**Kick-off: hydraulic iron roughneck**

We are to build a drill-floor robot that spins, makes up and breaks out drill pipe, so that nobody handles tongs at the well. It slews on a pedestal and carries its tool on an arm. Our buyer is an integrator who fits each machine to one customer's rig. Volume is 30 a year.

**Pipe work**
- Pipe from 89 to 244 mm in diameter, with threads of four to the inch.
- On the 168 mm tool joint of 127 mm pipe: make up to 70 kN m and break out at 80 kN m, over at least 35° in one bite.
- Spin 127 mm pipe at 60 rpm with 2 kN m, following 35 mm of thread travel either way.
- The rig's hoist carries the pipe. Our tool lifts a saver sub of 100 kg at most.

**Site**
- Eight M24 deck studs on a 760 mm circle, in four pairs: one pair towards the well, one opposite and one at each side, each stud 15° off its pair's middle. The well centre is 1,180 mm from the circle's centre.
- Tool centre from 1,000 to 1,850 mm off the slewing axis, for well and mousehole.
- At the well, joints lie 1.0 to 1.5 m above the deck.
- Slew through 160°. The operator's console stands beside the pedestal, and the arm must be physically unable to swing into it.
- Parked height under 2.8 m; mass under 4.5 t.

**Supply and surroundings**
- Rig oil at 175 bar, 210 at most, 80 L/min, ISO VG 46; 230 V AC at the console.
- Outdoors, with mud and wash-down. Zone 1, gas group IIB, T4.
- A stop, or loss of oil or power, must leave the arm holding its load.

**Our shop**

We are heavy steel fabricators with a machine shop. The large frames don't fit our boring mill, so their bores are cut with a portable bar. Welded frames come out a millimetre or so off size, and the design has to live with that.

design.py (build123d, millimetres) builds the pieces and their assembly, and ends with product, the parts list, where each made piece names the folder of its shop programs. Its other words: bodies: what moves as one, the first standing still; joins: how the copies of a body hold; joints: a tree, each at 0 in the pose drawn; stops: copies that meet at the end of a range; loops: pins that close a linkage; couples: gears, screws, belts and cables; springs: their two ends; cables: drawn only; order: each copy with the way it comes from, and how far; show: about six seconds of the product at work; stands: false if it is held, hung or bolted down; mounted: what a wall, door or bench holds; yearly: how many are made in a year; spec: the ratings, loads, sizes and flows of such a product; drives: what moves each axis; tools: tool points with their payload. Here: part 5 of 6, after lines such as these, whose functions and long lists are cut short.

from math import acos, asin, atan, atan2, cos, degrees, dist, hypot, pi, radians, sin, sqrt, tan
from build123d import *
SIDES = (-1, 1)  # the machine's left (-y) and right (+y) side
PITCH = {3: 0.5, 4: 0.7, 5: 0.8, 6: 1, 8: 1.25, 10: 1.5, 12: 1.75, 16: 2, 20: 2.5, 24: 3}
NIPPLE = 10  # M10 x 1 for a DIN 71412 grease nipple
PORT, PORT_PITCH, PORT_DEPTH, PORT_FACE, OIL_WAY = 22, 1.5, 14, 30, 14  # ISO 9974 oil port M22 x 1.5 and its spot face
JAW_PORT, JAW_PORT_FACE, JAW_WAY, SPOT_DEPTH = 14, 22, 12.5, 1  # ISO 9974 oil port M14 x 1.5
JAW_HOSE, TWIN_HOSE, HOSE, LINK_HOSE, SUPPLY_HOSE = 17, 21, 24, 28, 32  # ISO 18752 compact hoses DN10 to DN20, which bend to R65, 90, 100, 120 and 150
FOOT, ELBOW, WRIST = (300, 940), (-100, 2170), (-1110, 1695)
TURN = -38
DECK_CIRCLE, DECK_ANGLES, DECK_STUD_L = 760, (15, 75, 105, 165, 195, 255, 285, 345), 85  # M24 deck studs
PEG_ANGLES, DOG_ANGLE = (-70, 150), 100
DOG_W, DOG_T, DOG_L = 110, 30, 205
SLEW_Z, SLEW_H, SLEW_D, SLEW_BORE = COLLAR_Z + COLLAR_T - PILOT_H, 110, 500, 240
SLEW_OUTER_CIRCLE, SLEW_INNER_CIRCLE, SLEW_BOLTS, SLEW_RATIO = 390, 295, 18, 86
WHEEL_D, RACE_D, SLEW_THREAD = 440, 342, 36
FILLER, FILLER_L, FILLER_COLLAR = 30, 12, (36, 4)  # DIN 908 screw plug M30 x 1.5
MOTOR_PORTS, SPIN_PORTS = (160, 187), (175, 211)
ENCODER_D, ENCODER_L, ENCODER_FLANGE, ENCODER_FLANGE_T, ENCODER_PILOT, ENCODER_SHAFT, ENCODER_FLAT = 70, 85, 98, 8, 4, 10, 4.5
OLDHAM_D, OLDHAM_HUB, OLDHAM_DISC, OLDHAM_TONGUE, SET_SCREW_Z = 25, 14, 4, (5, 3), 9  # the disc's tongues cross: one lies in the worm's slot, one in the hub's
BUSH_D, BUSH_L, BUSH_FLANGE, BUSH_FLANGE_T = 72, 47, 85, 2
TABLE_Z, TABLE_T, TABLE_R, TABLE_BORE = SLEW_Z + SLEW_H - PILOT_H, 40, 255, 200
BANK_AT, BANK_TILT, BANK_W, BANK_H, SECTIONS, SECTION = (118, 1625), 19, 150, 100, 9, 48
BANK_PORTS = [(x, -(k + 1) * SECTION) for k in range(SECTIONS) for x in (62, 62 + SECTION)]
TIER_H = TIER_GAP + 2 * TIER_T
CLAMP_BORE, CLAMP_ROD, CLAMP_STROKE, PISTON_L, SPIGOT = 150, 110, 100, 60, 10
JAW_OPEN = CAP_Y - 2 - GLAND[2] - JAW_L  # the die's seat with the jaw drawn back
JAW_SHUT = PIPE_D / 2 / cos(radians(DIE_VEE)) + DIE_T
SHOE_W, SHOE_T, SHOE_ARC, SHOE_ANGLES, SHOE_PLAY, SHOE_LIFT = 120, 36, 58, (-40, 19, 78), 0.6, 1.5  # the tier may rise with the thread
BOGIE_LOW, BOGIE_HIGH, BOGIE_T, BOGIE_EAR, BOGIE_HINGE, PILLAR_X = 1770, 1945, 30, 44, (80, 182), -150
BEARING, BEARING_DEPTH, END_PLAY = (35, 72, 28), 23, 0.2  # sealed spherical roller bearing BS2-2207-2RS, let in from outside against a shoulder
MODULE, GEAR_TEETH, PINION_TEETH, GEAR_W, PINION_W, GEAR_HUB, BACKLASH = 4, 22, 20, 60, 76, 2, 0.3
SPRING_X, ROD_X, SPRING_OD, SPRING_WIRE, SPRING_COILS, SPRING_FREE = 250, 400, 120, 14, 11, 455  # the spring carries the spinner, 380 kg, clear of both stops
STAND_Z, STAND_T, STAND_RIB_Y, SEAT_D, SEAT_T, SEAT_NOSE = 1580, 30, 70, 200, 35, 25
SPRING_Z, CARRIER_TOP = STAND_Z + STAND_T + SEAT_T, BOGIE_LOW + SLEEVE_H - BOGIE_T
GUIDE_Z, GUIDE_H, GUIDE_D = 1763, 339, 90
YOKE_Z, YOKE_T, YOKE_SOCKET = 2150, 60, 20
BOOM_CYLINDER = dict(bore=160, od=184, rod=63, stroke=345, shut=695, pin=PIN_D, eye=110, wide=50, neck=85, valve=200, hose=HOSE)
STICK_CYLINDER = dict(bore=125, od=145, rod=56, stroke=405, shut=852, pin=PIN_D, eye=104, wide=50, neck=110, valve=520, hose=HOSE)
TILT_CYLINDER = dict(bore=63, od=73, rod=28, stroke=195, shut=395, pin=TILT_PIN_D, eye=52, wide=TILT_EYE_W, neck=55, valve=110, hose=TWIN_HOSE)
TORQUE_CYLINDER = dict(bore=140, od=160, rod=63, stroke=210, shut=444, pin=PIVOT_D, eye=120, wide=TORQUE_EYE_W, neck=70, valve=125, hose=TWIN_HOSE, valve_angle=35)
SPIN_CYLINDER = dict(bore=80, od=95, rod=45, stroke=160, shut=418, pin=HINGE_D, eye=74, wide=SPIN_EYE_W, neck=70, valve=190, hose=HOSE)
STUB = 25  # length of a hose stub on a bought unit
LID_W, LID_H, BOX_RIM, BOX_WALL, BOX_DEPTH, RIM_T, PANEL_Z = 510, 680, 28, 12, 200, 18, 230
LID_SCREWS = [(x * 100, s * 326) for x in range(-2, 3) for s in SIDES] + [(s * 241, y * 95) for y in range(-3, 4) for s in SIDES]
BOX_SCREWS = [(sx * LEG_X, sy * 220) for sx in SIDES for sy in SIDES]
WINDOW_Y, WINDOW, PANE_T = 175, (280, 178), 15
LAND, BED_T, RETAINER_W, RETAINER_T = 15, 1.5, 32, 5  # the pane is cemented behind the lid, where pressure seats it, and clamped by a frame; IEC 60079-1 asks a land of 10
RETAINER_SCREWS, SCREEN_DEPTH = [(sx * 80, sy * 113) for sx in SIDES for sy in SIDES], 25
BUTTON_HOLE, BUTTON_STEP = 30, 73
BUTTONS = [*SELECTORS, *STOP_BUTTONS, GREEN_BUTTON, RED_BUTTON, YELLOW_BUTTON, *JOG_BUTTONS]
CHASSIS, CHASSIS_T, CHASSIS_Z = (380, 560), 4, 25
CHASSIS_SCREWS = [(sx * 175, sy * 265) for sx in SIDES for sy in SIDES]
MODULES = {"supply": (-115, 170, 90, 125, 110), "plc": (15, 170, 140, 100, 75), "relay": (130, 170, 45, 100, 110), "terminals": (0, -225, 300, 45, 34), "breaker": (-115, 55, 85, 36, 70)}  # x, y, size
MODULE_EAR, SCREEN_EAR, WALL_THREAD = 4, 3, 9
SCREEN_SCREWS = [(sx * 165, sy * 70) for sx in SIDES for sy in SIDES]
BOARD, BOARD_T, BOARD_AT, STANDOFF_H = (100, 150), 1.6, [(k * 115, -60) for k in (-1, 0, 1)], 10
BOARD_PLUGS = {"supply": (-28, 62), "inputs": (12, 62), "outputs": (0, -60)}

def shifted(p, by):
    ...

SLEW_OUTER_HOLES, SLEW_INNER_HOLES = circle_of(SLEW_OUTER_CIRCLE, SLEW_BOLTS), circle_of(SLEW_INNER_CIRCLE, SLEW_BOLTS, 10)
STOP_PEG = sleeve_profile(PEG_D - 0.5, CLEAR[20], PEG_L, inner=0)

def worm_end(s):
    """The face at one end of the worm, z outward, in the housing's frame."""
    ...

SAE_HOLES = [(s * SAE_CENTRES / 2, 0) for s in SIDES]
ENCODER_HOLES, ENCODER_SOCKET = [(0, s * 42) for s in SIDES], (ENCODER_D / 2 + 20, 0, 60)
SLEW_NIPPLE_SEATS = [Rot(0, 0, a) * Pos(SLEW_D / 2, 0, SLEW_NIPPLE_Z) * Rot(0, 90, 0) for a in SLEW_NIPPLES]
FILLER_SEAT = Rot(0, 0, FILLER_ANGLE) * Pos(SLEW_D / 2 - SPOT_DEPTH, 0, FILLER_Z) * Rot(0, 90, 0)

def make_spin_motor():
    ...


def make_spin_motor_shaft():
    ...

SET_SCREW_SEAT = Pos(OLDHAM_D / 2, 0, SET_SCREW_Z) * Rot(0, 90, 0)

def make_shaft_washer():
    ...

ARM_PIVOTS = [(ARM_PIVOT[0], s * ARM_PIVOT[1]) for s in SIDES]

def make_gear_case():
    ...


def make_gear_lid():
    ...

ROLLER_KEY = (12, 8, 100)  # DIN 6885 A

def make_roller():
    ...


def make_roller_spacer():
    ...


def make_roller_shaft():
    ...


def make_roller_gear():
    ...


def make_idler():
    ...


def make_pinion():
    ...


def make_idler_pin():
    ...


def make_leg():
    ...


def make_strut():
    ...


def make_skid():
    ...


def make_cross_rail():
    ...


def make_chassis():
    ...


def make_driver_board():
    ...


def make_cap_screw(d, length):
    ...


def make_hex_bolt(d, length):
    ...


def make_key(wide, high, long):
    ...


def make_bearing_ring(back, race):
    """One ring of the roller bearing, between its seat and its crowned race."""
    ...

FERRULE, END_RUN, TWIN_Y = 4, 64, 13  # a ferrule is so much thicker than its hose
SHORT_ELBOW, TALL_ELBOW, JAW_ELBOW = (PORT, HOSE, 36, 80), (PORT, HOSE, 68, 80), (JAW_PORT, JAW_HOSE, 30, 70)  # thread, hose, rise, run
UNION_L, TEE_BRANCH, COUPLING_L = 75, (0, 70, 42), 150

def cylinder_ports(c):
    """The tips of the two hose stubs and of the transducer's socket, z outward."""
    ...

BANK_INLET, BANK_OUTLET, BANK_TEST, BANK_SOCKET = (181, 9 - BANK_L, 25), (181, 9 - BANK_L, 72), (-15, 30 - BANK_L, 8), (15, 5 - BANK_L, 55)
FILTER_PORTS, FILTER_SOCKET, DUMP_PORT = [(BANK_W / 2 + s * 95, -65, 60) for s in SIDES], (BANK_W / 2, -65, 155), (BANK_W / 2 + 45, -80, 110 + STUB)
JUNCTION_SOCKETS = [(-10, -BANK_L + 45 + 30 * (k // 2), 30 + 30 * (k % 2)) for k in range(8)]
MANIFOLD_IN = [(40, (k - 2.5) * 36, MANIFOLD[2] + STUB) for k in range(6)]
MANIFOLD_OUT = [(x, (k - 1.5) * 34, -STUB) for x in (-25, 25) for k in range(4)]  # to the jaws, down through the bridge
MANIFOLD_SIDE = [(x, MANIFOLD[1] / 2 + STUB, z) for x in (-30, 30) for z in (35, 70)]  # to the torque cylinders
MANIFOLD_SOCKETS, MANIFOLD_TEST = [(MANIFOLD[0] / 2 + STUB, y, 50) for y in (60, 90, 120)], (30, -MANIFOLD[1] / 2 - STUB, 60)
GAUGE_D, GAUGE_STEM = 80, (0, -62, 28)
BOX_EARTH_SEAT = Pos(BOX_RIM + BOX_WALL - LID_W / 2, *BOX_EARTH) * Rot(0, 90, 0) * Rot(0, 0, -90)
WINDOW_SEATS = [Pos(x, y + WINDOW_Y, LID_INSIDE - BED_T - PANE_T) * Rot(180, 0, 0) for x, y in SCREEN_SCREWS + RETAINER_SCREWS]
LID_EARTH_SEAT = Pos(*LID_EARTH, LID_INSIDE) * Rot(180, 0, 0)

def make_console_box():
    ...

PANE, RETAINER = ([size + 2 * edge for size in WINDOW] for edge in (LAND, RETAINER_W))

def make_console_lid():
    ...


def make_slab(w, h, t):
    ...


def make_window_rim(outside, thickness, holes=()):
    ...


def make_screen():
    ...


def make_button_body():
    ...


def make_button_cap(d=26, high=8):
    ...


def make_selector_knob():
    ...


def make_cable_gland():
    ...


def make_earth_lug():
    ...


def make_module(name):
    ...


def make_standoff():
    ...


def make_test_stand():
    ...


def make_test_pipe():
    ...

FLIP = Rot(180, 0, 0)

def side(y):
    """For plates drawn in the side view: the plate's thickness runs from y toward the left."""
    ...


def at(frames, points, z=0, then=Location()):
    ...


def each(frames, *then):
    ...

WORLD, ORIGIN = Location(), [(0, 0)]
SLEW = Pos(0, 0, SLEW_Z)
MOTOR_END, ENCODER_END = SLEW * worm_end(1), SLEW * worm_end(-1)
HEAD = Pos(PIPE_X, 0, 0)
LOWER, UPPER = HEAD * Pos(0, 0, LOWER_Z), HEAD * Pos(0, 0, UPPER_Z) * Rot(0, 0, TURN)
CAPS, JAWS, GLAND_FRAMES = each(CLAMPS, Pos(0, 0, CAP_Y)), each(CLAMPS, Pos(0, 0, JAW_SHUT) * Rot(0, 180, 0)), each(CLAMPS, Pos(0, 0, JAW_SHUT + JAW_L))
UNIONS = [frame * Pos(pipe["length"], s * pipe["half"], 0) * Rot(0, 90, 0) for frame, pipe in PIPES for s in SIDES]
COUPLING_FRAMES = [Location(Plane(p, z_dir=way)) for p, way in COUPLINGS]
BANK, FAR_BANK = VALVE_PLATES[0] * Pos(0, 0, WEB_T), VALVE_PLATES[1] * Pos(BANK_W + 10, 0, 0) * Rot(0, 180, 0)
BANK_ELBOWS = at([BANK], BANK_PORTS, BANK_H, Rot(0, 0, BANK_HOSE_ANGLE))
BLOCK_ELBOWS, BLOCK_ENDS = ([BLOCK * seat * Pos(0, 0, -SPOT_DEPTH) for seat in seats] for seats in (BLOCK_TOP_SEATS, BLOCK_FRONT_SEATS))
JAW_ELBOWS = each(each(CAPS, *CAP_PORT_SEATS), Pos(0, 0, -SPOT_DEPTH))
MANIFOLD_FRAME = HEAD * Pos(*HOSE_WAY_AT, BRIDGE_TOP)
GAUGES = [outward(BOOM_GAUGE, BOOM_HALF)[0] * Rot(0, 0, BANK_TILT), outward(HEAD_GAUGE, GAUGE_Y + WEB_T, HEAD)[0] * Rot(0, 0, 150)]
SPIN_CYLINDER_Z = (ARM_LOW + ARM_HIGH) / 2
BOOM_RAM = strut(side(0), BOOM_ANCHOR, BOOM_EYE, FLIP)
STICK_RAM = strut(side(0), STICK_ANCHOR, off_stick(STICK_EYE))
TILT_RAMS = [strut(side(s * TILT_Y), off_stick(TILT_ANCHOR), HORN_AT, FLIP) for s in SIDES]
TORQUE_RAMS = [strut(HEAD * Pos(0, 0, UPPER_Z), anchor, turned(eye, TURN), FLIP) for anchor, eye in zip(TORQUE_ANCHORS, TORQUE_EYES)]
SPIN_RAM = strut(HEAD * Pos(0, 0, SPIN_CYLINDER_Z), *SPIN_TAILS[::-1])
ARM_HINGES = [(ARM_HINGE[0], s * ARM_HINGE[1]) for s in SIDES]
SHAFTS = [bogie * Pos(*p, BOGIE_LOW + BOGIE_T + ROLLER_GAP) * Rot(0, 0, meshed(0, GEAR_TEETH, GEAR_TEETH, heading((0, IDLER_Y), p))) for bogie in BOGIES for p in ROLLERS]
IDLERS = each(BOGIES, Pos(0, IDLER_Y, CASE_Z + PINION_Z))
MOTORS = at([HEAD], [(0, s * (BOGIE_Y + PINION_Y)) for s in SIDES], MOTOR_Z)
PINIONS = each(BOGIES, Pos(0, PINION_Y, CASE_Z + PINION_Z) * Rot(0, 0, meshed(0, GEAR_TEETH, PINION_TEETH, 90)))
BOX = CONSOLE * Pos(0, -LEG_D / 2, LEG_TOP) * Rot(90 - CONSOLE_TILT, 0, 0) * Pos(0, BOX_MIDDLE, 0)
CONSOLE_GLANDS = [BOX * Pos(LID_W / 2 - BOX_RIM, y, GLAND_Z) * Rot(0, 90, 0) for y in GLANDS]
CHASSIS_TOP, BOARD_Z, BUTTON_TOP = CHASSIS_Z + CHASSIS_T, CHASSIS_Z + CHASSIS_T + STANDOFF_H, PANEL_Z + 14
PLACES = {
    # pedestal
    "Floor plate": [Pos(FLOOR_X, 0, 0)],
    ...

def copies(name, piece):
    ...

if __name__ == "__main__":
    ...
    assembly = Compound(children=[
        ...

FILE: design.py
        *copies("Gear case", make_gear_case()),  # Gear case
        *copies("Gear lid", make_gear_lid()),  # Gear lid
        *copies("Bearing outer ring", make_bearing_ring(BEARING[1], 48.2)),  # Bearing outer ring
        *copies("Bearing inner ring", make_bearing_ring(BEARING[0], 48)),  # Bearing inner ring
        *copies("Roller", make_roller()),  # Roller
        *copies("Roller shaft", make_roller_shaft()),  # Roller shaft
        *copies("Idler pin", make_idler_pin()),  # Idler pin
        *copies("Roller gear", make_roller_gear()),  # Roller gear
        *copies("Idler", make_idler()),  # Idler
        *copies("Pinion", make_pinion()),  # Pinion
        *copies("Roller key", make_key(*ROLLER_KEY)),  # Roller key
        *copies("Roller spacer", make_roller_spacer()),  # Roller spacer
        *copies("Shaft washer", make_shaft_washer()),  # Shaft washer
        *copies("Case screw", make_cap_screw(10, 120)),  # Case screw
        *copies("Spin motor", make_spin_motor()),  # Spin motor
        *copies("Spin motor shaft", make_spin_motor_shaft()),  # Spin motor shaft
        *copies("Motor bolt", make_hex_bolt(12, 35)),  # Motor bolt
        *copies("Skid", make_skid()),  # Skid
        *copies("Leg", make_leg()),  # Leg
        *copies("Strut", make_strut()),  # Strut
        *copies("Cross rail", make_cross_rail()),  # Cross rail
        *copies("Console box", make_console_box()),  # Console box
        *copies("Console lid", make_console_lid()),  # Console lid
        *copies("Window bed", make_window_rim(PANE, BED_T)),  # Window bed
        *copies("Window", make_slab(*PANE, PANE_T)),  # Window
        *copies("Window frame", make_window_rim(RETAINER, RETAINER_T, SCREEN_SCREWS + RETAINER_SCREWS)),  # Window frame
        *copies("Frame screw", make_cap_screw(5, 12)),  # Frame screw
        *copies("Screen", make_screen()),  # Screen
        *copies("Screen screw", make_cap_screw(5, 16)),  # Screen screw
        *copies("Earth lug", make_earth_lug()),  # Earth lug
        *copies("Earth screw", make_cap_screw(5, 8)),  # Earth screw
        *copies("Box screw", make_cap_screw(10, 20)),  # Box screw
        *copies("Lid screw", make_cap_screw(8, 30)),  # Lid screw
        *copies("Button body", make_button_body()),  # Button body
        *copies("Selector knob", make_selector_knob()),  # Selector knob
        *copies("Stop button", make_button_cap(38, 16)),  # Stop button
        *copies("Green button", make_button_cap()),  # Green button
        *copies("Red button", make_button_cap()),  # Red button
        *copies("Yellow button", make_button_cap()),  # Yellow button
        *copies("Jog button", make_button_cap()),  # Jog button
        *copies("Legend plate", make_slab(34, 10, 1)),  # Legend plate
        *copies("Rating plate", make_slab(64, 42, 1)),  # Rating plate
        *copies("Cable gland", make_cable_gland()),  # Cable gland
        *copies("Chassis", make_chassis()),  # Chassis
        *copies("Chassis screw", make_cap_screw(6, 16)),  # Chassis screw
        *copies("Power supply", make_module("supply")),  # Power supply
        *copies("PLC", make_module("plc")),  # PLC
        *copies("Safety relay", make_module("relay")),  # Safety relay
        *copies("Terminal strip", make_module("terminals")),  # Terminal strip
        *copies("Circuit breaker", make_module("breaker")),  # Circuit breaker
        *copies("Module screw", make_cap_screw(4, 8)),  # Module screw
        *copies("Standoff", make_standoff()),  # Standoff
        *copies("Driver board", make_driver_board()),  # Driver board
        *copies("Board screw", make_cap_screw(3, 6)),  # Board screw
        *copies("Test stand", make_test_stand()),  # Test stand
        *copies("Test pipe", make_test_pipe()),  # Test pipe
    ])


# ================================================================ pieces: what each is made of, or bought as
S355, S690, S235, ALLOY, CASE_STEEL, BRONZE = "structural steel S355", "structural steel S690QL", "mild steel S235", "alloy steel 42CrMo4", "case-hardening steel 16MnCr5", "phosphor bronze"
RED, YELLOW, GREY, PRIMER, WHITE, ZINC, STEEL = "#d00c14 paint", "#f0c420 paint", "#666a76 paint", "#8a4632 paint", "#eceef2 paint", "zinc steel", "steel"
SLEW_DRIVE = "14 in slewing drive: worm gearbox 86:1 on a four-point ball race, 8 kN m, 68 kN m tilting"
SLEW_MOTOR = "orbital hydraulic motor 160 cm3, 320 N m, SAE A, with spring brake"
SPIN_MOTOR = "orbital hydraulic motor 450 cm3, 1040 N m, SAE A, 14-tooth spline"
EX = "Ex db IIB T4"  # flameproof, for zone 1 of the drill floor: nothing outside the console needs a barrier
ENCODER = f"multi-turn absolute encoder, SSI, 24 V, {EX}"
GAUGE = "pressure gauge 80 mm, 0 to 400 bar"
ROLLER_BEARING = "sealed spherical roller bearing BS2-2207-2RS, 35x72x28"
ENCLOSURE = "Ex d cast aluminium enclosure 510x680x230 with cemented window"
OPERATOR = "Ex d panel operator M30x1.5 with contact block"


def cylinder_name(c):
    return f"hydraulic cylinder {c['bore']}/{c['rod']} x {c['stroke']}, 250 bar, maintenance-free PTFE-lined eyes for {c['pin']} pins, counterbalance valve, {EX} stroke transducer"


def point(frame, p=(0, 0, 0)):
    return [round(v, 3) for v in (frame * Pos(*p)).position]


def direction(frame, v=(0, 0, 1)):
    return [round(c, 6) for c in ((frame * Pos(*v)).position - frame.position).normalized()]


def made(names, material, finish, **more):
    return {name: {"folder": name.lower().replace(" ", "_"), "material": material, "finish": finish, **more} for name in names.split(", ")}


def bought(name, finish, grams, threads=(), material="steel"):
    return {"bought": name, "finish": finish, "material": material, "grams": grams, **({"threads": threads} if threads else {})}


def tapped(d, mouths, depth, pitch=None):
    return [{"male": False, "d": d, "pitch": pitch or PITCH[d], "from": point(mouth), "to": point(mouth, (0, 0, -depth))} for mouth in mouths]


def male(d, pitch, length):
    return [{"male": True, "d": d, "pitch": pitch, "from": [0, 0, 0], "to": [0, 0, -length]}]


# Screws are of class 10.9 or better and are set with thread locker
PIECES = {
    **made("Floor plate", S355, GREY),
    **made("Adapter ring", S355, PRIMER),
    **made("Pedestal foot, Pedestal tube, Gusset, Pedestal rib, Collar", S355, RED),
    "Foot bolt": {"bought": "ISO4017 M24x70"},
    "Collar screw": {"bought": "ISO4762 M16x120"},
    "Deck stud": bought("welding stud M24 x 85 of the deck", ZINC, 300, [{"male": True, "d": 24, "pitch": PITCH[24], "from": [0, 0, DECK_STUD_L], "to": [0, 0, DECK_STUD_L / 2]}]),
    "Deck nut": {"bought": "ISO4032 M24"},
    **made("Stop peg", ALLOY, RED),
    "Peg screw": {"bought": "ISO4762 M20x100"},
    "Slew wheel": bought(SLEW_DRIVE, RED, 36000, tapped(16, at([WORLD], SLEW_OUTER_HOLES, 0, FLIP), SLEW_THREAD)),
    "Slew housing": bought(
        SLEW_DRIVE, RED, 52000,
        tapped(16, at([WORLD], SLEW_INNER_HOLES, SLEW_H), SLEW_THREAD) + tapped(12, at([worm_end(1)], SAE_HOLES), 26) + tapped(6, at([worm_end(-1)], ENCODER_HOLES), 14)
        + tapped(NIPPLE, SLEW_NIPPLE_SEATS, 10, 1) + tapped(FILLER, [FILLER_SEAT], 2 * FILLER_L, 1.5),
    ),
    "Filler plug": bought("screw plug DIN 908 M30x1.5 with sealing edge", ZINC, 85, male(FILLER, 1.5, FILLER_L)),
    "Slew worm": bought(SLEW_DRIVE, STEEL, 9000),
    "Slew motor": bought(SLEW_MOTOR, RED, 11500),
    "Slew motor shaft": bought(SLEW_MOTOR, STEEL, 1900),
    "Slew encoder": bought(ENCODER, RED, 1500),
    "Slew encoder shaft": bought(ENCODER, STEEL, 60),
    "Encoder screw": {"bought": "ISO4762 M6x16"},
    "Coupling disc": bought("torque disc of an Oldham coupling 25, 3 N m", "black plastic", 4, material="acetal (POM)"),
    "Coupling hub": bought("set-screw hub of an Oldham coupling 25, bore 10", "aluminium", 14, tapped(4, [SET_SCREW_SEAT], (OLDHAM_D - ENCODER_SHAFT) / 2), "aluminium"),
    "Hub screw": {"bought": "ISO4026 M4x6"},
    "Motor screw": {"bought": "ISO4762 M12x35"},
    "Table screw": {"bought": "ISO4762 M16x50"},
    **made("Turntable, Turret side, Turret apron, Turret beam, Turret lug, Stop dog, Turret bracket, Pivot boss, Pin keeper", S355, RED),
    **made("Pressure pipe, Tank pipe, Feed pipe, Return pipe", S235, RED),
    "Pipe union": bought("cutting-ring coupling DIN 2353 30S with hose ferrule, 250 bar", ZINC, 480),
    "Pipe tee": bought("cutting-ring tee DIN 2353 30S with hose ferrules, 250 bar", ZINC, 640),
    "Pipe clamp": bought("pipe clamp DIN 3015-1, size 4, for 30 pipe", "black plastic", 45, material="PA6"),
    "Clamp cover": bought("cover plate DIN 3015-1, size 4", ZINC, 40),
    "Pipe screw": {"bought": "ISO4762 M6x55"},
    "Quick coupling": bought("screw-to-connect hose coupling DN20, 250 bar", ZINC, 1300),
    **made("Pivot bush, Hinge bush, Pinion bush, Guide shoe, Liner", BRONZE, "bronze"),
    "Liner screw": {"bought": "ISO10642 M8x45"},
    **made("Pivot pin", "stainless steel 420", RED),
    "Grease nipple": bought("grease nipple DIN 71412 M10x1", ZINC, 8, male(10, 1, 6)),
    "Flange screw": {"bought": "ISO4762 M10x25"},
    **made("Cylinder pin, Turret pin, Spinner pin, Torque pin, Anchor pin, Tilt pin, Stay pin, Link pin", ALLOY, ZINC),
    "Pin screw": {"bought": "ISO10642 M8x20"},
    "Tilt screw": {"bought": "ISO10642 M5x16"},
    **made("End washer, Shaft washer", S355, ZINC),
    "End screw": {"bought": "ISO10642 M10x25"},
    **made("Boom side, Boom tube, Boom front, Boom back, Foot lug, Crown lug, Boom bracket, Valve plate", S355, RED),
    "Grommet": bought("open grommet for a 68 hole in 20 plate", "black rubber", 60, material="rubber NBR"),
    "Cable clip": bought("rubber-lined cable clip DIN 3016, 12", ZINC, 12),
    "Clip screw": {"bought": "ISO4762 M6x12"},
    "Valve bank": bought(f"proportional valve bank, 9 sections, 80 L/min, 250 bar, 24 V 0.8 A solenoids {EX}, with relief and hand levers", "black paint", 41000, tapped(PORT, at([WORLD], BANK_PORTS, BANK_H), PORT_DEPTH, PORT_PITCH)),
    "Filter": bought(f"pressure filter 10 um, 250 bar, with check valve and 24 V 0.8 A dump valve {EX}, open when dead", "black paint", 9000),
    "Junction box": bought("Ex eb IIB T4 junction box with eight keyed Ex db eb sockets", "grey paint", 2200, material="aluminium"),
    "Valve screw": {"bought": "ISO4762 M10x25"},
    "Gauge": bought(GAUGE, "stainless steel", 450, male(12, 1.75, 11)),
    "Gauge dial": bought(GAUGE, "white plastic", 10),
    "Boom cylinder": bought(cylinder_name(BOOM_CYLINDER), RED, 62000),
    "Boom cylinder rod": bought(cylinder_name(BOOM_CYLINDER), "chrome", 23000),
    "Stick cylinder": bought(cylinder_name(STICK_CYLINDER), "black paint", 38000),
    "Stick cylinder rod": bought(cylinder_name(STICK_CYLINDER), "chrome", 20000),
    "Tilt cylinder": bought(cylinder_name(TILT_CYLINDER), RED, 5400),
    "Tilt cylinder rod": bought(cylinder_name(TILT_CYLINDER), "chrome", 1850),
    "Torque cylinder": bought(cylinder_name(TORQUE_CYLINDER), "black paint", 27000),
    "Torque cylinder rod": bought(cylinder_name(TORQUE_CYLINDER), "chrome", 15000),
    "Spinner cylinder": bought(cylinder_name(SPIN_CYLINDER), RED, 9000),
    "Spinner cylinder rod": bought(cylinder_name(SPIN_CYLINDER), "chrome", 5000),
    **made("Elbow plate, Tine plate, Knuckle, Left tine rib, Right tine rib, Shoulder plate, Shoulder rib, Stick bulkhead, Stick diaphragm, Stick roof, Stick floor, Stick lug, Tilt boss, Tilt lug, Tilt block, Hose block", S355, RED),
    "Block screw": {"bought": "ISO4762 M10x80"},
    "Hose elbow": bought("90 degree hose end, M22x1.5 swivel stud, DN16, 280 bar", ZINC, 260, male(PORT, PORT_PITCH, 10)),
    "Tall hose elbow": bought("long-drop 90 degree hose end, M22x1.5 swivel stud, DN16, 280 bar", ZINC, 300, male(PORT, PORT_PITCH, 10)),
    "Jaw elbow": bought("90 degree hose end, M14x1.5 swivel stud, DN10, 420 bar", ZINC, 130, male(JAW_PORT, PORT_PITCH, 10)),
    "Hose end": bought("straight hose end, M22x1.5 swivel stud, DN16, 280 bar", ZINC, 190, male(PORT, PORT_PITCH, 10)),
    "Twin hose end": bought("hose end for two DN12 hoses, M22x1.5 swivel stud, 280 bar", ZINC, 340, male(PORT, PORT_PITCH, 10)),
    **made("Lower plate, Upper plate, Front wall, Rear wall, Throat wall", S690, RED),  # welded with preheat; the throat's edge sees 360 MPa at peak torque
    **made("Frame side, Frame back, Corner bar, Eye boss, Anchor foot, Anchor head", S355, RED),
    **made("Guide track", ALLOY, STEEL),
    **made("Clamp cap", ALLOY, RED),
    **made("Centring plate", "wear steel 450 HB", "black paint"),
    **made("Guard", S355, YELLOW),
    **made("Shield", "stainless steel 304", "stainless steel"),
    "Shield screw": {"bought": "ISO4762 M5x10"},
    "Plate screw": {"bought": "ISO10642 M10x30"},
    "Cap screw": {"bought": "ISO4762 M20x80", "finish": ZINC},
    **made("Clamp gland", ALLOY, "blackened steel"),
    **made("Clamp ram", ALLOY, "chrome"),
    **made("Die holder", ALLOY, YELLOW),
    **made("Die", CASE_STEEL, "blackened steel"),
    "Gland screw": bought("socket cap screw ISO 4762 M24x60, class 12.9", "blackened steel", 360, male(24, PITCH[24], 60)),  # preloaded to 280 kN, against 186 kN each at 420 bar
    "Ram screw": {"bought": "ISO4762 M16x70", "finish": RED},
    "Die screw": {"bought": "ISO4762 M12x20"},
    "Barrel seal": {"bought": "ORING 158x3.5"},
    "Port seal": {"bought": "ORING 20x2.5"},
    "Rod band": bought("polyester-fabric guide tape 20x2.5, 100 MPa, cut for a 110 rod", "brown plastic", 22, material="phenolic laminate"),
    "Rod seal": bought("rod seal 110x125x11 with back-up ring, 500 bar", "blue plastic", 32, material="TPU"),
    "Wiper": bought("double-lip wiper 110x122x8", "blue plastic", 18, material="TPU"),
    "Piston band": bought("polyester-fabric guide tape 12x2.5, 100 MPa, cut for a 150 bore", "brown plastic", 17, material="phenolic laminate"),
    "Piston seal": bought("double-acting piston seal 150x134.5x10 with back-up rings, 500 bar", "blue plastic", 40, material="TPU"),
    "Track screw": {"bought": "ISO10642 M12x50"},
    "Shoe screw": {"bought": "ISO4762 M12x45"},
    "Dowel": {"bought": "ISO2338 16x40"},
    "Pull dowel": bought("dowel pin ISO 8735 16x40, tapped M8", STEEL, 56),
    **made("Post, Post head, Gauge bracket, Bridge, Hanger, Hanger boss, Cheek, Tie bar, Jack boss, Stand rib, Stand plate, Spring seat, Yoke", S355, RED),
    "Bridge screw": {"bought": "ISO4762 M20x60"},
    "Cheek bolt": {"bought": "ISO4017 M16x45"},
    **made("Cheek shim, Liner shim", "stainless steel 304", "stainless steel"),
    "Jack nut": {"bought": "ISO4032 M20"},
    "Jack screw": {"bought": "ISO4017 M20x140"},
    **made("Spinner post, Spinner rod", "hardened shaft steel", "blackened steel"),
    "Post screw": {"bought": "ISO10642 M12x45"},
    "Yoke screw": {"bought": "ISO4762 M12x60"},
    **made("Float spring", "spring steel", "blackened steel"),
    "Head manifold": bought(f"wrench manifold with two flow dividers, two 420 bar intensifiers, load locks, 24 V proportional reducing valve and three 4-20 mA pressure sensors, all {EX}, with Ex db eb sockets", RED, 27000),
    "Manifold screw": {"bought": "ISO4762 M10x120"},
    **made("Carrier bottom, Carrier top, Guide sleeve, Hinge sleeve, Arm plate, Arm web, Stay, Lower stay, Cross link, Left bogie bottom, Right bogie bottom, Left bogie top, Right bogie top, Bogie pillar, Gear case, Gear lid", S355, RED),
    "Post bush": bought("flanged bronze bush with PTFE lining, 60x72x47", "bronze", 520, material="bronze"),
    "Rod bush": bought("flanged bronze bush with PTFE lining, 40x48x38", "bronze", 200, material="bronze"),
    "Stay bush": bought("steel-backed PTFE bush ISO 3547, 30x34x30", STEEL, 45),
    "Link bush": bought("rubber-bonded bush 25x45x20", "black rubber", 90),
    "Bearing outer ring": bought(ROLLER_BEARING, STEEL, 320),
    "Bearing inner ring": bought(ROLLER_BEARING, STEEL, 200),
    **made("Roller, Roller shaft, Roller spacer, Idler pin", ALLOY, STEEL),
    **made("Roller gear, Idler, Pinion", CASE_STEEL, STEEL),
    "Roller key": bought("parallel key DIN 6885 A 12x8x100", STEEL, 73),
    "Case screw": {"bought": "ISO4762 M10x120"},
    "Spin motor": bought(SPIN_MOTOR, RED, 21000),
    "Spin motor shaft": bought(SPIN_MOTOR, STEEL, 2100),
    "Motor bolt": {"bought": "ISO4017 M12x35"},
    **made("Skid, Leg, Strut, Cross rail", S235, "black paint"),
    "Console box": bought(ENCLOSURE, WHITE, 26000, tapped(8, at([WORLD], LID_SCREWS, BOX_DEPTH), RIM_T) + tapped(6, at([WORLD], CHASSIS_SCREWS, CHASSIS_Z), 14) + tapped(10, at([WORLD], BOX_SCREWS, 0, FLIP), 21) + tapped(25, [BOX.inverse() * gland for gland in CONSOLE_GLANDS], BOX_WALL, 1.5) + tapped(5, [BOX_EARTH_SEAT], WALL_THREAD), "aluminium"),
    "Console lid": bought(ENCLOSURE, WHITE, 11000, tapped(BUTTON_HOLE, at([WORLD], BUTTONS, PANEL_Z - BOX_DEPTH), BOX_WALL, 1.5) + tapped(5, [*WINDOW_SEATS, LID_EARTH_SEAT], WALL_THREAD), "aluminium"),
    "Window bed": bought("cemented joint of the enclosure's window, silicone 1.5", "black rubber", 25, material="silicone"),
    "Window": bought(ENCLOSURE, "clear", 2400, material="glass"),
    "Window frame": bought("retaining frame of the enclosure's window", ZINC, 1300),
    "Frame screw": {"bought": "ISO4762 M5x12"},
    "Screen": bought("12 in panel display, 24 V 0.6 A", "grey plastic", 1800, material="PC"),
    "Screen screw": {"bought": "ISO4762 M5x16"},
    "Earth lug": bought("ring terminal DIN 46234 5-2.5", "tin", 1, material="copper"),
    "Earth screw": {"bought": "ISO4762 M5x8"},
    "Box screw": {"bought": "ISO4762 M10x20"},
    "Lid screw": {"bought": "ISO4762 M8x30"},
    "Button body": bought(OPERATOR, "chrome", 120, male(BUTTON_HOLE, 1.5, BOX_WALL)),
    "Selector knob": bought(OPERATOR, "white plastic", 8, material="PA6"),
    "Stop button": bought(OPERATOR, "#b3141e plastic", 18, material="PA6"),
    "Green button": bought(OPERATOR, "#2f7a55 plastic", 5, material="PA6"),
    "Red button": bought(OPERATOR, "#b3141e plastic", 5, material="PA6"),
    "Yellow button": bought(OPERATOR, "#d8c22a plastic", 5, material="PA6"),
    "Jog button": bought(OPERATOR, "#1d2fb0 plastic", 5, material="PA6"),
    "Legend plate": bought("self-adhesive legend plate 34x10", "dark grey plastic", 1, material="ABS"),
    "Rating plate": bought("self-adhesive rating plate 64x42", "dark grey plastic", 3, material="ABS"),
    "Cable gland": bought("Ex d cable gland M25x1.5", "nickel", 190, male(25, 1.5, BOX_WALL), "brass"),
    **made("Chassis", "galvanised steel DX51D", ZINC),
    "Chassis screw": {"bought": "ISO4762 M6x16"},
    "Power supply": bought("power supply 230 V AC to 24 V 10 A, fused", "grey plastic", 1100, material="PC"),
    "PLC": bought("PLC 24 V 0.4 A, 18 PWM outputs, one 1 A proportional output, 24 inputs, 8 analogue inputs, SSI", "grey plastic", 600, material="PC"),
    "Safety relay": bought("two-channel safety relay 24 V with monitored manual reset, 8 A contacts and a signal contact", "grey plastic", 350, material="PC"),
    "Terminal strip": bought("terminal strip, 72 ways in two decks, with earth bar", "grey plastic", 600, material="PC"),
    "Circuit breaker": bought("two-pole circuit breaker 230 V 4 A", "grey plastic", 240, material="PC"),
    "Module screw": {"bought": "ISO4762 M4x8"},
    "Standoff": {"bought": "STANDOFF M3x14"},
    **made("Driver board", "FR4", "green plastic"),
    "Board screw": {"bought": "ISO4762 M3x6"},
    "Test stand": {**bought("floor flange for the test pipe", GREY, 60000), "prop": True},
    "Test pipe": {**bought("5 in drill pipe, 19.5 lb/ft", "#6b675f paint", 65000), "prop": True},
}


# ================================================================ bodies and joins
def named(text):
    """Copies from a list such as "Bridge, Hanger-2, Cap screw-11:20"; a name alone means all its copies."""
    found = []
    for item in text.split(", "):
        name, _, numbers = item.partition("-")
        first, _, last = numbers.partition(":")
        found += [f"{name}-{k}" for k in range(int(first or 1), int(last or first or len(PLACES[name])) + 1)]
    return found


def share(names, k, shares):
    """The k-th of so many equal shares of each piece's copies, counted from 1, as text for named."""
    counts = {name: len(PLACES[name]) // shares for name in names.split(", ")}
    return ", ".join(f"{name}-{(k - 1) * n + 1}:{k * n}" for name, n in counts.items())


def place(copy):
    name, _, k = copy.rpartition("-")
    return PLACES[name][int(k) - 1]


def washers(a, b):
    return f"End washer-{a}:{b}, End screw-{a}:{b}"


HANDS = {1: "left", 2: "right"}
JAW_NAMES = {1: "lower left jaw", 2: "lower right jaw", 3: "upper left jaw", 4: "upper right jaw"}
TIER = "Front wall, Rear wall, Liner shim, Liner, Liner screw, Throat wall, Centring plate, Clamp cap, Cap screw, Clamp ram, Ram screw, Port seal, Piston band, Piston seal, Jaw elbow"
JAW = "Die holder, Die, Die screw, Clamp gland, Gland screw, Barrel seal, Rod band, Rod seal, Wiper"
SHAFT = "Roller, Roller shaft, Roller key, Roller spacer, Shaft washer, Roller gear, Bearing inner ring"

BODIES = {
    "ground": "Floor plate",
    "turret": "Slew housing, Filler plug, Grease nipple-26:28, Slew motor, Slew encoder, Encoder screw, Motor screw, Table screw, Turntable, Stop dog, Turret side, Turret apron, Turret beam, Turret lug, Turret bracket, Pressure pipe, Tank pipe, "
    f"Pipe union-1:4, Pipe clamp-1:4, Clamp cover-1:4, Pipe screw-1:8, Quick coupling, Pivot boss-1:2, Pivot pin-1:2, Grease nipple-1:2, Flange screw-1:8, Turret pin, Pin keeper-1, {washers(1, 1)}",
    "worm": "Slew worm, Slew motor shaft, Slew encoder shaft, Coupling disc, Coupling hub, Hub screw",
    "boom": "Boom side, Boom tube, Boom front, Boom back, Foot lug, Crown lug, Boom bracket, Feed pipe, Return pipe, Pipe union-5:7, Pipe tee, Pipe clamp-5:8, Clamp cover-5:8, Pipe screw-9:16, Valve plate, Valve bank, Filter, Junction box, "
    f"Valve screw, Gauge-1, Gauge dial-1, Grommet, Cable clip, Clip screw, Pivot bush-1:4, Cylinder pin-1:2, Pin keeper-2:3, {washers(2, 3)}, Hose elbow-1:9, Tall hose elbow-1:9",
    "stick": "Elbow plate, Tine plate, Knuckle, Left tine rib, Right tine rib, Shoulder plate, Shoulder rib, Stick bulkhead, Stick diaphragm, Stick roof, Stick floor, Stick lug, Tilt boss, Tilt lug-1:2, Pivot boss-3:4, "
    f"Pivot pin-3:6, Grease nipple-3:6, Flange screw-9:24, Cylinder pin-3, Pin keeper-4, {washers(4, 4)}, Tilt pin-1:2, Tilt screw-1:4, Hose block, Block screw, Hose elbow-10:15, Tall hose elbow-10:15, Hose end, Twin hose end",
    "head": f"Lower plate, {share(TIER, 1, 2)}, Grease nipple-15:18, Frame side, Frame back, Guard, Shield, Shield screw, Plate screw-1:6, Guide track, Track screw, Dowel-1:6, Anchor foot, Anchor head, "
    "Anchor pin, Pin screw-9:16, Post, Post head, Gauge bracket, Gauge-2, Gauge dial-2, Bridge, Bridge screw, Jack boss, Jack nut, Jack screw, Hanger, Hanger boss, Pivot bush-5:6, Tilt lug-3:4, Tilt block, Tilt pin-3:4, "
    "Tilt screw-5:8, Cheek, Cheek shim, Cheek bolt, Tie bar, Stand rib, Stand plate, Spinner post, Spinner rod, Post screw, Spring seat, Float spring, Yoke, Yoke screw, Head manifold, Manifold screw",
    "upper tier": f"Upper plate, {share(TIER, 2, 2)}, Grease nipple-19:25, Corner bar, Plate screw-7:8, Guide shoe, Shoe screw, Pull dowel, Eye boss, Torque pin, Pin screw-1:8",
    **{name: share(JAW, k, 4) for k, name in JAW_NAMES.items()},
    "carrier": "Carrier bottom, Carrier top, Guide sleeve, Post bush, Rod bush, Hinge sleeve-1:2, Hinge sleeve-5, Hinge bush-1:4, Grease nipple-7:8, Grease nipple-11:12, Stay bush-1, Stay bush-3",
    "cross link": "Cross link, Link bush",
    **{f"{name.lower()} {part}": f"{name} cylinder{piece}" for name in ("Boom", "Stick", "Spinner") for part, piece in (("barrel", ""), ("rod", " rod"))},
}
for k, hand in HANDS.items():
    BODIES |= {f"{hand} {name.lower()} {part}": f"{name} cylinder{piece}-{k}" for name in ("Tilt", "Torque") for part, piece in (("barrel", ""), ("rod", " rod"))}
    BODIES[f"{hand} stay"] = f"{share('Stay, Lower stay, Stay pin', k, 2)}, {washers(9 + 2 * k, 10 + 2 * k)}"
    BODIES[f"{hand} arm"] = ", ".join([share("Arm plate, Arm web, Link pin", k, 2), washers(14 + k, 14 + k), *(f"Spinner pin-{j}, {washers(4 + j, 4 + j)}" for j in (k, k + 2, k + 4))])
    BODIES[f"{hand} bogie"] = (
        f"{hand.title()} bogie bottom, {hand.title()} bogie top, Hinge sleeve-{2 + k}, Hinge bush-{3 + 2 * k}:{4 + 2 * k}, Grease nipple-{8 + k}, Grease nipple-{12 + k}, Stay bush-{2 * k}, Dowel-{3 + 4 * k}:{6 + 4 * k}, "
        + share("Bogie pillar, Bearing outer ring, Idler pin, Pinion bush, Gear case, Gear lid, Case screw, Spin motor, Motor bolt", k, 2)
    )
    BODIES[f"{hand} idler"] = f"Idler-{k}, Hinge bush-{7 + 2 * k}:{8 + 2 * k}"
    BODIES[f"{hand} pinion"] = f"Pinion-{k}, Spin motor shaft-{k}"
for k in range(1, 5):
    BODIES[f"roller {k}"] = f"{share(SHAFT, k, 4)}, End screw-{15 + 2 * k}:{16 + 2 * k}"


def join(kind, these, those):
    return [[a, b, kind] for a in named(these) for b in named(those)]


def weld(these, those):
    """MAG welds: fillets, or butt welds where a piece is bevelled."""
    return join("weld", these, those)


JOINS = [
    *weld("Floor plate", "Adapter ring"),
    *weld("Pedestal foot, Collar", "Pedestal tube, Gusset, Pedestal rib"),
    *weld("Pedestal tube", "Gusset, Pedestal rib"),
    *weld("Turntable", "Turret side, Turret beam, Turret lug, Stop dog"),
    *weld("Turret side", "Turret beam, Turret apron"),
    *weld("Turret beam", "Turret lug"),
    *[seam for k, lug in enumerate(("Turret lug", "Crown lug", "Foot lug", "Stick lug"), 1) for seam in weld(f"{lug}-1", f"Pin keeper-{k}")],
    *weld("Boom side", "Boom tube, Boom front, Boom back"),
    *weld("Boom tube-1", "Foot lug"),
    *weld("Boom tube-2", "Crown lug"),
    *weld("Stick bulkhead", "Elbow plate, Tine plate, Stick roof, Stick floor, Tilt boss, Tilt lug-1:2"),
    *weld("Stick diaphragm", "Elbow plate, Stick lug, Stick roof, Stick floor"),
    *weld("Stick roof, Stick floor", "Elbow plate, Shoulder plate"),
    *weld("Stick roof", "Stick lug"),
    *weld("Lower plate", f"{share('Front wall, Rear wall, Throat wall', 1, 2)}, Frame side, Frame back, Anchor foot"),
    *weld("Frame back", "Frame side"),
    *weld("Lower plate-2", "Post"),
    *weld("Post-1", "Gauge bracket"),
    *weld("Upper plate", f"{share('Front wall, Rear wall, Throat wall', 2, 2)}, Corner bar"),
    *weld("Bridge", "Hanger, Cheek, Stand rib, Anchor head, Jack boss"),
    *weld("Stand plate", "Stand rib"),
    *weld("Carrier bottom, Carrier top", "Hinge sleeve-1:2, Hinge sleeve-5"),
    *weld("Carrier top", "Guide sleeve"),
    *weld("Skid", "Cross rail-1"),
    *weld("Leg", "Cross rail-2:3"),
    *join("press", "Boom tube-1", "Pivot bush-1:2"),
    *join("press", "Boom tube-2", "Pivot bush-3:4"),
    *join("press", "Guide sleeve", "Post bush"),
    *join("press", "Hinge sleeve-5", "Rod bush"),
    *weld("Test stand", "Test pipe"),
    *join("press", "Lower plate-2", "Dowel-1:4"),
    *join("press", "Upper plate-1", "Pull dowel"),
    *join("press", "Carrier bottom", "Stay bush-1, Stay bush-3"),
    *join("press", "Cross link", "Link bush"),
    *join("press", "Chassis", "Standoff"),
    *join("snap", "Boom side-1", "Grommet"),
    *join("glue", "Console lid", "Window bed, Legend plate, Rating plate"),
    *join("glue", "Window bed", "Window"),
]
for k, hand in HANDS.items():
    bogie_plates, tine_rib = f"{hand.title()} bogie bottom, {hand.title()} bogie top", f"{hand.title()} tine rib"
    JOINS += [
        *weld(f"Turret side-{k}", f"Pivot boss-{k}, Turret bracket-{k}"),
        *weld(f"Boom side-{k}", f"Boom bracket-{k}, Valve plate-{k}"),
        *weld(f"Elbow plate-{k}", f"Pivot boss-{2 + k}, Shoulder rib-{k}"),
        *weld(f"Tine plate-{k}", f"Knuckle-{k}, {tine_rib}, Tilt boss-{k}"),
        *weld(tine_rib, f"Knuckle-{k}, Shoulder rib-{k}"),
        *weld(f"Shoulder plate-{k}", f"Shoulder rib-{k}"),
        *weld(f"Throat wall-{k}", share("Rear wall", k, 2)),
        *weld(f"Upper plate-{k}", share("Eye boss", k, 2)),
        *weld(f"Post-{k}", f"Post head-{k}"),
        *weld(f"Hanger-{k}", f"Hanger boss-{k}, Tie bar-{k}, Tilt block-{k}"),
        *weld(f"Tilt block-{k}", f"Tilt lug-{2 + k}"),
        *weld(f"Cheek-{k}", f"Tie bar-{k}"),
        *weld(f"Arm web-{k}", share("Arm plate", k, 2)),
        *weld(bogie_plates, f"Hinge sleeve-{2 + k}, Bogie pillar-{k}"),
        *weld(f"Leg-{k}", f"Skid-{k}, Strut-{k}"),
        *join("press", f"Hanger boss-{k}", f"Pivot bush-{4 + k}"),
        *join("press", f"Post head-{k}", f"Dowel-{4 + k}"),
        *join("press", f"Gear case-{k}", f"Dowel-{3 + 4 * k}:{6 + 4 * k}"),
        *join("press", f"Stay-{k}", share("Stay pin", k, 2)),
        *join("press", f"Arm plate-{2 * k}", f"Link pin-{k}"),
        *join("press", f"Idler-{k}", f"Hinge bush-{7 + 2 * k}:{8 + 2 * k}"),
        *join("press", f"{hand.title()} bogie top", f"Idler pin-{k}, Pinion bush-{k}, Bearing outer ring-{4 * k - 2}, Bearing outer ring-{4 * k}"),
        *join("press", f"{hand.title()} bogie bottom", f"Stay bush-{2 * k}, Bearing outer ring-{4 * k - 3}, Bearing outer ring-{4 * k - 1}"),
    ]
for k, pipe in enumerate(("Pressure pipe", "Tank pipe", "Feed pipe", "Return pipe"), 1):
    JOINS += [[f"{pipe}-1", end, "crimp"] for end in named("Pipe union, Pipe tee")[2 * k - 2 : 2 * k]]  # a nut drives a cutting ring into the pipe
    JOINS += join("clamp", pipe, share("Pipe clamp", k, 4))
for k in range(1, 5):
    JOINS += join("press", f"Roller shaft-{k}", share("Bearing inner ring", k, 4)) + join("press", f"Hinge sleeve-{k}", f"Hinge bush-{2 * k - 1}:{2 * k}")
    JOINS += join("press", f"Clamp gland-{k}", f"Rod seal-{k}, Wiper-{k}") + join("press", f"Clamp ram-{k}", f"Piston seal-{k}")  # they are sprung into their grooves
BUTTON_CAPS = named("Selector knob, Stop button, Green button, Red button, Yellow button, Jog button")
JOINS += [[f"Button body-{k}", cap, "press"] for k, cap in enumerate(BUTTON_CAPS, 1)]  # each is captive in its bought operator, where it turns or is pushed in


# ================================================================ joints and drives
def joint(name, on, moves, frame, span=None, kind="hinge", axis=(0, 0, 1)):
    return {"name": name, "type": kind, "on": on, "moves": moves, "at": point(frame), "axis": direction(frame, axis), **({"range": span} if span else {})}


def loop(a, b, frame):
    return {"between": [a, b], "at": point(frame), "axis": direction(frame)}


JAW_RANGE = [JAW_SHUT - JAW_OPEN, JAW_SHUT - JAW_OPEN + CLAMP_STROKE]
FLOAT_RANGE = [SPRING_Z + SEAT_NOSE - GUIDE_Z + BUSH_FLANGE_T, YOKE_Z - GUIDE_Z - GUIDE_H - BUSH_FLANGE_T]
DOG_CORNER = hypot(TABLE_R, DOG_W / 2)
DOG_REACH = degrees(asin(DOG_W / 2 / DOG_CORNER) + asin(STOP_PEG[2][0] / DOG_CORNER))
SLEW_STOPS = [round(peg - DOG_ANGLE - s * DOG_REACH, 2) for s, peg in zip(SIDES, PEG_ANGLES)]
SPINNER_AXIS = HEAD * Pos(0, 0, SPIN_CYLINDER_Z)
JOINTS = [
    joint("slew", "ground", "turret", SLEW * Pos(0, 0, 50), SLEW_STOPS),  # the controller stops 2 degrees short of the pegs
    joint("worm", "turret", "worm", place("Slew worm-1")),
    joint("boom", "turret", "boom", side(0) * Pos(*FOOT), [-25, 52]),
    joint("elbow", "boom", "stick", side(0) * Pos(*ELBOW) * FLIP, [-27, 76]),
    joint("tilt", "stick", "head", side(0) * Pos(*WRIST), [-22, 40]),
    joint("wrench", "head", "upper tier", UPPER * Pos(0, 0, -TIER_H / 2 - SHOE_T / 2), [-2, 2 - TURN]),
    *[joint(name, ("head", "upper tier")[k > 2], name, GLAND_FRAMES[k - 1], JAW_RANGE, "slide", (0, 0, -1)) for k, name in JAW_NAMES.items()],
    joint("float", "head", "carrier", SPINNER_AXIS * Pos(SPRING_X, 0, 0), FLOAT_RANGE, "slide"),
    joint("spinner clamp", "carrier", "left arm", SPINNER_AXIS * Pos(*ARM_PIVOTS[0]), [-5.5, 21]),
    joint("right arm", "carrier", "right arm", SPINNER_AXIS * Pos(*ARM_PIVOTS[1])),
    joint("cross link", "left arm", "cross link", place("Cross link-1")),
]
LOOPS, COUPLES = [loop("cross link", "right arm", place("Link pin-2"))], [{"follows": "worm", "drive": "slew", "ratio": SLEW_RATIO, "between": ["Slew worm-1", "Slew wheel-1"], "unit": True}]
RAM_ENDS = {"boom": ("turret", "boom", BOOM_RAM), "stick": ("boom", "stick", STICK_RAM), "spinner": ("right arm", "left arm", SPIN_RAM)}
RAM_ENDS |= {f"{hand} tilt": ("stick", "head", TILT_RAMS[k - 1]) for k, hand in HANDS.items()}
RAM_ENDS |= {f"{hand} torque": ("head", "upper tier", TORQUE_RAMS[k - 1]) for k, hand in HANDS.items()}
for name, (base, far_end, (barrel, rod)) in RAM_ENDS.items():
    JOINTS += [joint(f"{name} barrel", base, f"{name} barrel", barrel), joint(f"{name} stroke", f"{name} barrel", f"{name} rod", rod, kind="slide", axis=(1, 0, 0))]
    LOOPS.append(loop(f"{name} rod", far_end, rod))
for k, hand in HANDS.items():
    JOINTS += [
        joint(f"{hand} bogie", f"{hand} arm", f"{hand} bogie", SPINNER_AXIS * Pos(*ARM_HINGES[k - 1])),
        joint(f"{hand} stay", "carrier", f"{hand} stay", place(f"Stay bush-{2 * k - 1}") * Pos(0, 0, BOGIE_T / 2)),
        joint(f"{hand} spin", f"{hand} bogie", f"{hand} pinion", PINIONS[k - 1]),
        joint(f"{hand} idler", f"{hand} bogie", f"{hand} idler", IDLERS[k - 1]),
        *[joint(f"roller {j}", f"{hand} bogie", f"roller {j}", SHAFTS[j - 1]) for j in (2 * k - 1, 2 * k)],
    ]
    LOOPS.append(loop(f"{hand} stay", f"{hand} bogie", place(f"Stay bush-{2 * k}") * Pos(0, 0, BOGIE_T / 2)))
    COUPLES.append({"follows": f"{hand} idler", "drive": f"{hand} spin", "ratio": -PINION_TEETH / GEAR_TEETH, "between": [f"Idler-{k}", f"Pinion-{k}"]})
    COUPLES += [{"follows": f"roller {j}", "drive": f"{hand} idler", "ratio": -1, "between": [f"Roller gear-{j}", f"Idler-{k}"]} for j in (2 * k - 1, 2 * k)]


def drive(name, by, rated, peak, speed, brake=True):
    return {"joint": name, "by": named(by), "rated": rated, "peak": peak, "speed": speed, "brake": brake}


# Rated at 175 bar and peak at 210 bar, each at the weakest lever of its stroke; a counterbalance valve or load lock is the brake.
DRIVES = [
    drive("slew", "Slew motor, Slew motor shaft", 6500, 8000, 9),
    drive("boom", "Boom cylinder, Boom cylinder rod", 59000, 71000, 10),
    drive("elbow", "Stick cylinder, Stick cylinder rod", 32500, 39000, 14),
    drive("tilt", "Tilt cylinder-1, Tilt cylinder rod-1", 7000, 8400, 14),  # the right cylinder works with the left one and gives half of this
    # both cylinders work, either way round; they could give 125 kN m, and the reducing valve holds them to these figures, or to 81 kN m at most when making up
    drive("wrench", "Torque cylinder-1, Torque cylinder rod-1", 90000, 108000, 8),
    # the intensifiers raise the jaws to 400 bar, 420 at most, once the dies touch: 90 kN m asks a grip coefficient of 0.72 on a 168 tool joint
    *[drive(name, f"Clamp ram-{k}, Die holder-{k}", 700000, 742000, 35) for k, name in JAW_NAMES.items()],
    drive("spinner clamp", "Spinner cylinder, Spinner cylinder rod", 26000, 31000, 15),
    *[drive(f"{hand} spin", f"Spin motor-{k}, Spin motor shaft-{k}", 1040, 1240, 500, False) for k, hand in HANDS.items()],
]


# ================================================================ hoses and cables
def run(d, finish, start, *way):
    """A line from one fitting to another round corners, every bend as wide as its legs allow.

    A fitting is (body, frame, lead): the line leaves along the frame's z and has its first corner at that distance.
    A corner is (body, x, y, z), or (body, x, y, z, frame) if it isn't measured from the floor.
    """
    fitting = lambda body, frame, lead: [(body, frame.position), (body, (frame * Pos(0, 0, lead)).position)]
    corner = lambda body, x, y, z, frame=WORLD: (body, (frame * Pos(x, y, z)).position)
    bodies, spots = zip(*fitting(*start), *[corner(*c) for c in way[:-1]], *fitting(*way[-1])[::-1])
    legs = [b - a for a, b in zip(spots, spots[1:])]
    turns = [0, *[tan(radians(a.get_angle(b) / 2)) + 1e-6 for a, b in zip(legs, legs[1:])], 0]
    radii = [leg.length / (a + b) for leg, a, b in zip(legs, turns, turns[1:])]
    stations = [(bodies[0], spots[0], legs[0])]
    for k in range(1, len(legs)):
        before, after, reach = legs[k - 1].normalized(), legs[k].normalized(), min(radii[k - 1 : k + 1]) * turns[k]
        crown = spots[k] + (after - before) * (reach / 2 / (1 + 1 / hypot(1, turns[k])))
        stations += [(bodies[k], spots[k] - before * reach, before), (bodies[k], crown, before + after), (bodies[k], spots[k] + after * reach, after)]
    stations.append((bodies[-1], spots[-1], legs[-1]))
    kept = stations[:1] + [s for s, following in zip(stations[1:], stations[2:]) if min((s[1] - following[1]).length, (s[1] - spots[0]).length) > 1] + stations[-1:]
    return {"d": d, "finish": finish, "through": [[body, [round(c, 2) for c in p], [round(c, 4) for c in v.normalized()]] for body, p, v in kept]}


def hose(start, *way, d=HOSE):
    return run(d, "black rubber", start, *way)


def wire(d, start, *way):
    return run(d, "dark grey plastic", start, *way)


def facing(frame, p, way):
    return frame * Location(Plane(p, z_dir=way))


def elbow_tips(elbows, *sizes):
    """The ferrules of a row of hose elbows, whose sizes take turns."""
    return [facing(elbow, (reach, 0, rise), REAR) for elbow, (_, _, rise, reach) in zip(elbows, sizes * len(elbows))]


def ports(ram, cylinder):
    return each(ram[:1], *cylinder_ports(cylinder))


ABOVE, BELOW, FRONT, REAR, LEFT, RIGHT, BACKWARD = (0, 0, 1), (0, 0, -1), (-1, 0, 0), (1, 0, 0), (0, -1, 0), (0, 1, 0), (0, 0, -1)
BANK_TIPS, BLOCK_IN, JAW_TIPS = elbow_tips(BANK_ELBOWS, TALL_ELBOW, SHORT_ELBOW), elbow_tips(BLOCK_ELBOWS, TALL_ELBOW, SHORT_ELBOW), elbow_tips(JAW_ELBOWS, JAW_ELBOW)
PIPE_TIPS, BLOCK_OUT = each(UNIONS, Pos(0, 0, UNION_L)), each(BLOCK_ENDS, Pos(0, 0, END_RUN))
HEAD_IN, HEAD_OUT, HEAD_SIDE, HEAD_SOCKETS = ([facing(MANIFOLD_FRAME, p, way) for p in tips] for tips, way in ((MANIFOLD_IN, ABOVE), (MANIFOLD_OUT, BELOW), (MANIFOLD_SIDE, RIGHT), (MANIFOLD_SOCKETS, REAR)))
SOCKETS = [facing(FAR_BANK, p, FRONT) for p in JUNCTION_SOCKETS]
BOOM_PORTS, STICK_PORTS, SPINNER_PORTS = ports(BOOM_RAM, BOOM_CYLINDER), ports(STICK_RAM, STICK_CYLINDER), ports(SPIN_RAM, SPIN_CYLINDER)
TILT_PORTS, TORQUE_PORTS = [ports(ram, TILT_CYLINDER) for ram in TILT_RAMS], [ports(ram, TORQUE_CYLINDER) for ram in TORQUE_RAMS]
MOTOR_TIPS = [[facing(motor, (75 + STUB, 0, z), REAR) for z in SPIN_PORTS] for motor in MOTORS]
SLEW_TIPS = [facing(MOTOR_END, (0, -42 - STUB, z), LEFT) for z in MOTOR_PORTS]
GAUGE_TIPS = [facing(gauge, GAUGE_STEM, LEFT) for gauge in GAUGES]


def twin(k, s):
    """The left or right ferrule of a twin hose end."""
    return BLOCK_OUT[k] * Pos(0, s * TWIN_Y, 0)


def module(name, dx, dy):
    """A terminal on top of a module in the console."""
    x, y, _, _, high = MODULES[name]
    return BOX * Pos(x + dx, y + dy, CHASSIS_TOP + high)


LEFT_JAW_WAY = [(350, -60, 70), (330, -190, 70), (160, -160, 55), (160, -270, 55)]
RIGHT_JAW_WAY = [(360, 10, 25), (220, -80, 25), (220, 170, 55), (160, 235, 55), (160, 320, 55)]


def jaw_hose(out, lead, s, way, tip, tail):
    """From the manifold to an upper jaw, above (1) or below (-1) the torque cylinders' rods."""
    return hose(("head", HEAD_OUT[out], lead), *[("upper tier", x, y, s * z, UPPER) for x, y, z in way], ("upper tier", JAW_TIPS[tip], tail), d=JAW_HOSE)


def board_plug(k, name):
    return BOX * Pos(*shifted(BOARD_AT[k], BOARD_PLUGS[name]), BOARD_Z + BOARD_T + 9)


# Oil: 175 bar, 80 L/min from the rig's power unit, through the turret pipes, the filter and the boom pipes to the valve bank.
#   Sections 1 to 6 feed the hose block: tilt, spinner clamp, upper clamps, torque cylinders, lower clamps, spin motors.
#   Sections 7 to 9 feed the stick cylinder, the boom cylinder and the slew motor, whose brake is lifted by its own lines.
#   At rest each spool opens both its lines to the tank: the load valves shut, and the spin motors coast.
#   DN16 lines carry a section's flow at 6.6 m/s; each spin motor, torque cylinder and tilt cylinder has DN12 lines of its own, each jaw DN10.
#   The dump valve on the filter opens the pressure line into the return pipe's tee whenever its solenoid is dead.
# 230 V AC, 2 A: mains cable, terminal strip, two-pole 4 A breaker, fused power supply.
#   The earth bar sits on the chassis; the box and its lid each have an earth wire and a screw of their own. The box sheds 45 W at 8 K over the air.
# 24 V DC, 10 A from the power supply: PLC 0.4 A, screen 0.6 A, safety relay 0.1 A, sensors 0.5 A.
# 24 V DC, 8 A through the safety relay: three driver boards (six 0.8 A solenoids each, three at most at once) and the dump valve, 0.8 A.
#   The PLC's proportional output, 1 A, works the reducing valve: it sets the pressure for the torque asked from the stroke transducer's lever, and reads both sides back.
#   Solenoids, dump valve, reducing valve, slew encoder, five stroke transducers and three pressure sensors reach the terminal strip by the junction box and the pale cable.
#   Selectors and buttons go to PLC inputs. Either stop button drops the safety relay: the spools centre, the supply dumps, the load valves and the slew brake hold.
#   Pulling a stop button out starts nothing: the relay closes only when the yellow button is then pressed and let go.
#   Its signal contact tells the PLC of the stop; the PLC clears every output, and takes a command again only once all selectors have been at rest.
CABLES = [
    # supply and return; they go on to the power unit with three metres lying loose on the deck for the slew
    hose(("ground", facing(WORLD, (1750, -400, 16), FRONT), 600), ("turret", COUPLING_FRAMES[0] * FLIP, 150), d=SUPPLY_HOSE),
    hose(("ground", facing(WORLD, (1950, -300, 16), FRONT), 200), ("turret", COUPLING_FRAMES[1] * FLIP, 200), d=SUPPLY_HOSE),
    hose(("turret", COUPLING_FRAMES[0] * Pos(0, 0, COUPLING_L), 150), ("turret", PIPE_TIPS[0], 90), d=SUPPLY_HOSE),
    hose(("turret", COUPLING_FRAMES[1] * Pos(0, 0, COUPLING_L), 150), ("turret", PIPE_TIPS[2], 130), d=SUPPLY_HOSE),
    hose(("turret", PIPE_TIPS[1], 260), ("turret", 430, 345, 1000), ("boom", -60, 340, 1200), ("boom", facing(FAR_BANK, FILTER_PORTS[1], REAR), 280), d=SUPPLY_HOSE),
    hose(("turret", PIPE_TIPS[3], 260), ("turret", 560, 345, 1100), ("boom", 590, 320, 1900), ("boom", PIPE_TIPS[7], 230), d=SUPPLY_HOSE),
    # filter to the feed pipe, dump valve to the return pipe, and both pipes to the valve bank
    hose(("boom", facing(FAR_BANK, FILTER_PORTS[0], FRONT), 85), ("boom", 535, 545, 1570), ("boom", 435, 520, 1935), ("boom", PIPE_TIPS[5], 115), d=LINK_HOSE),
    hose(("boom", facing(FAR_BANK, DUMP_PORT, ABOVE), 120), ("boom", facing(UNIONS[7], TEE_BRANCH, RIGHT), 145)),
    hose(("boom", PIPE_TIPS[4], 190), ("boom", facing(BANK, BANK_INLET, REAR), 140), d=LINK_HOSE),
    hose(("boom", PIPE_TIPS[6], 370), ("boom", facing(BANK, BANK_OUTLET, REAR), 190), d=LINK_HOSE),
    # over the elbow
    *[
        hose(
            ("boom", BANK_TIPS[j], 130 + 27 * (j // 2) + 20 * (j % 2)), ("boom", 505 + 21 * (j // 2) - 220 * (j % 2), -400 - 10 * (j // 2) + 105 * (j % 2), 2150 + 10 * (j // 2) + 31 * (j % 2)),
            ("stick", 330 + (j // 2) + 6 * (j % 2), -75 - 66 * (j // 2) - 26 * (j % 2), 2380 - 7 * (j // 2) - 41 * (j % 2)), ("stick", BLOCK_IN[11 - j], 40 - 4 * (j // 2) + 22 * (j % 2)),
        )
        for j in range(12)
    ],
    # stick cylinder, boom cylinder and slew motor
    *[
        hose(
            ("boom", BANK_TIPS[12 + j], 260 - 20 * j), ("boom", 600 + 32 * j, -285 + 26 * j, 1930 + 26 * j), ("boom", -80 - 11 * j, -315, 1865 + 26 * j), ("boom", -90 - 25 * j, -90, 1865 + 10 * j),
            ("boom", -115 - 23 * j, -130, 1645 + 7 * j), ("boom", -305 - 15 * j, -235 - 20 * j, 1495 + 40 * j), ("stick barrel", STICK_PORTS[j], 195),
        )
        for j in (0, 1)
    ],
    *[hose(("boom", BANK_TIPS[14 + j], 300 - 20 * j), ("boom", 740, -170, 1600 - 60 * j), ("boom barrel", BOOM_PORTS[1 - j], 190)) for j in (0, 1)],
    *[hose(("boom", BANK_TIPS[16 + j], 225 - 44 * j), ("boom", 740 + 21 * j, -225, 1385 - 47 * j), ("boom", 690 + 31 * j, 150, 1050), ("turret", 640 + 25 * j, 410 + 28 * j, 950), ("turret", SLEW_TIPS[j], 300 + 28 * j)) for j in (0, 1)],
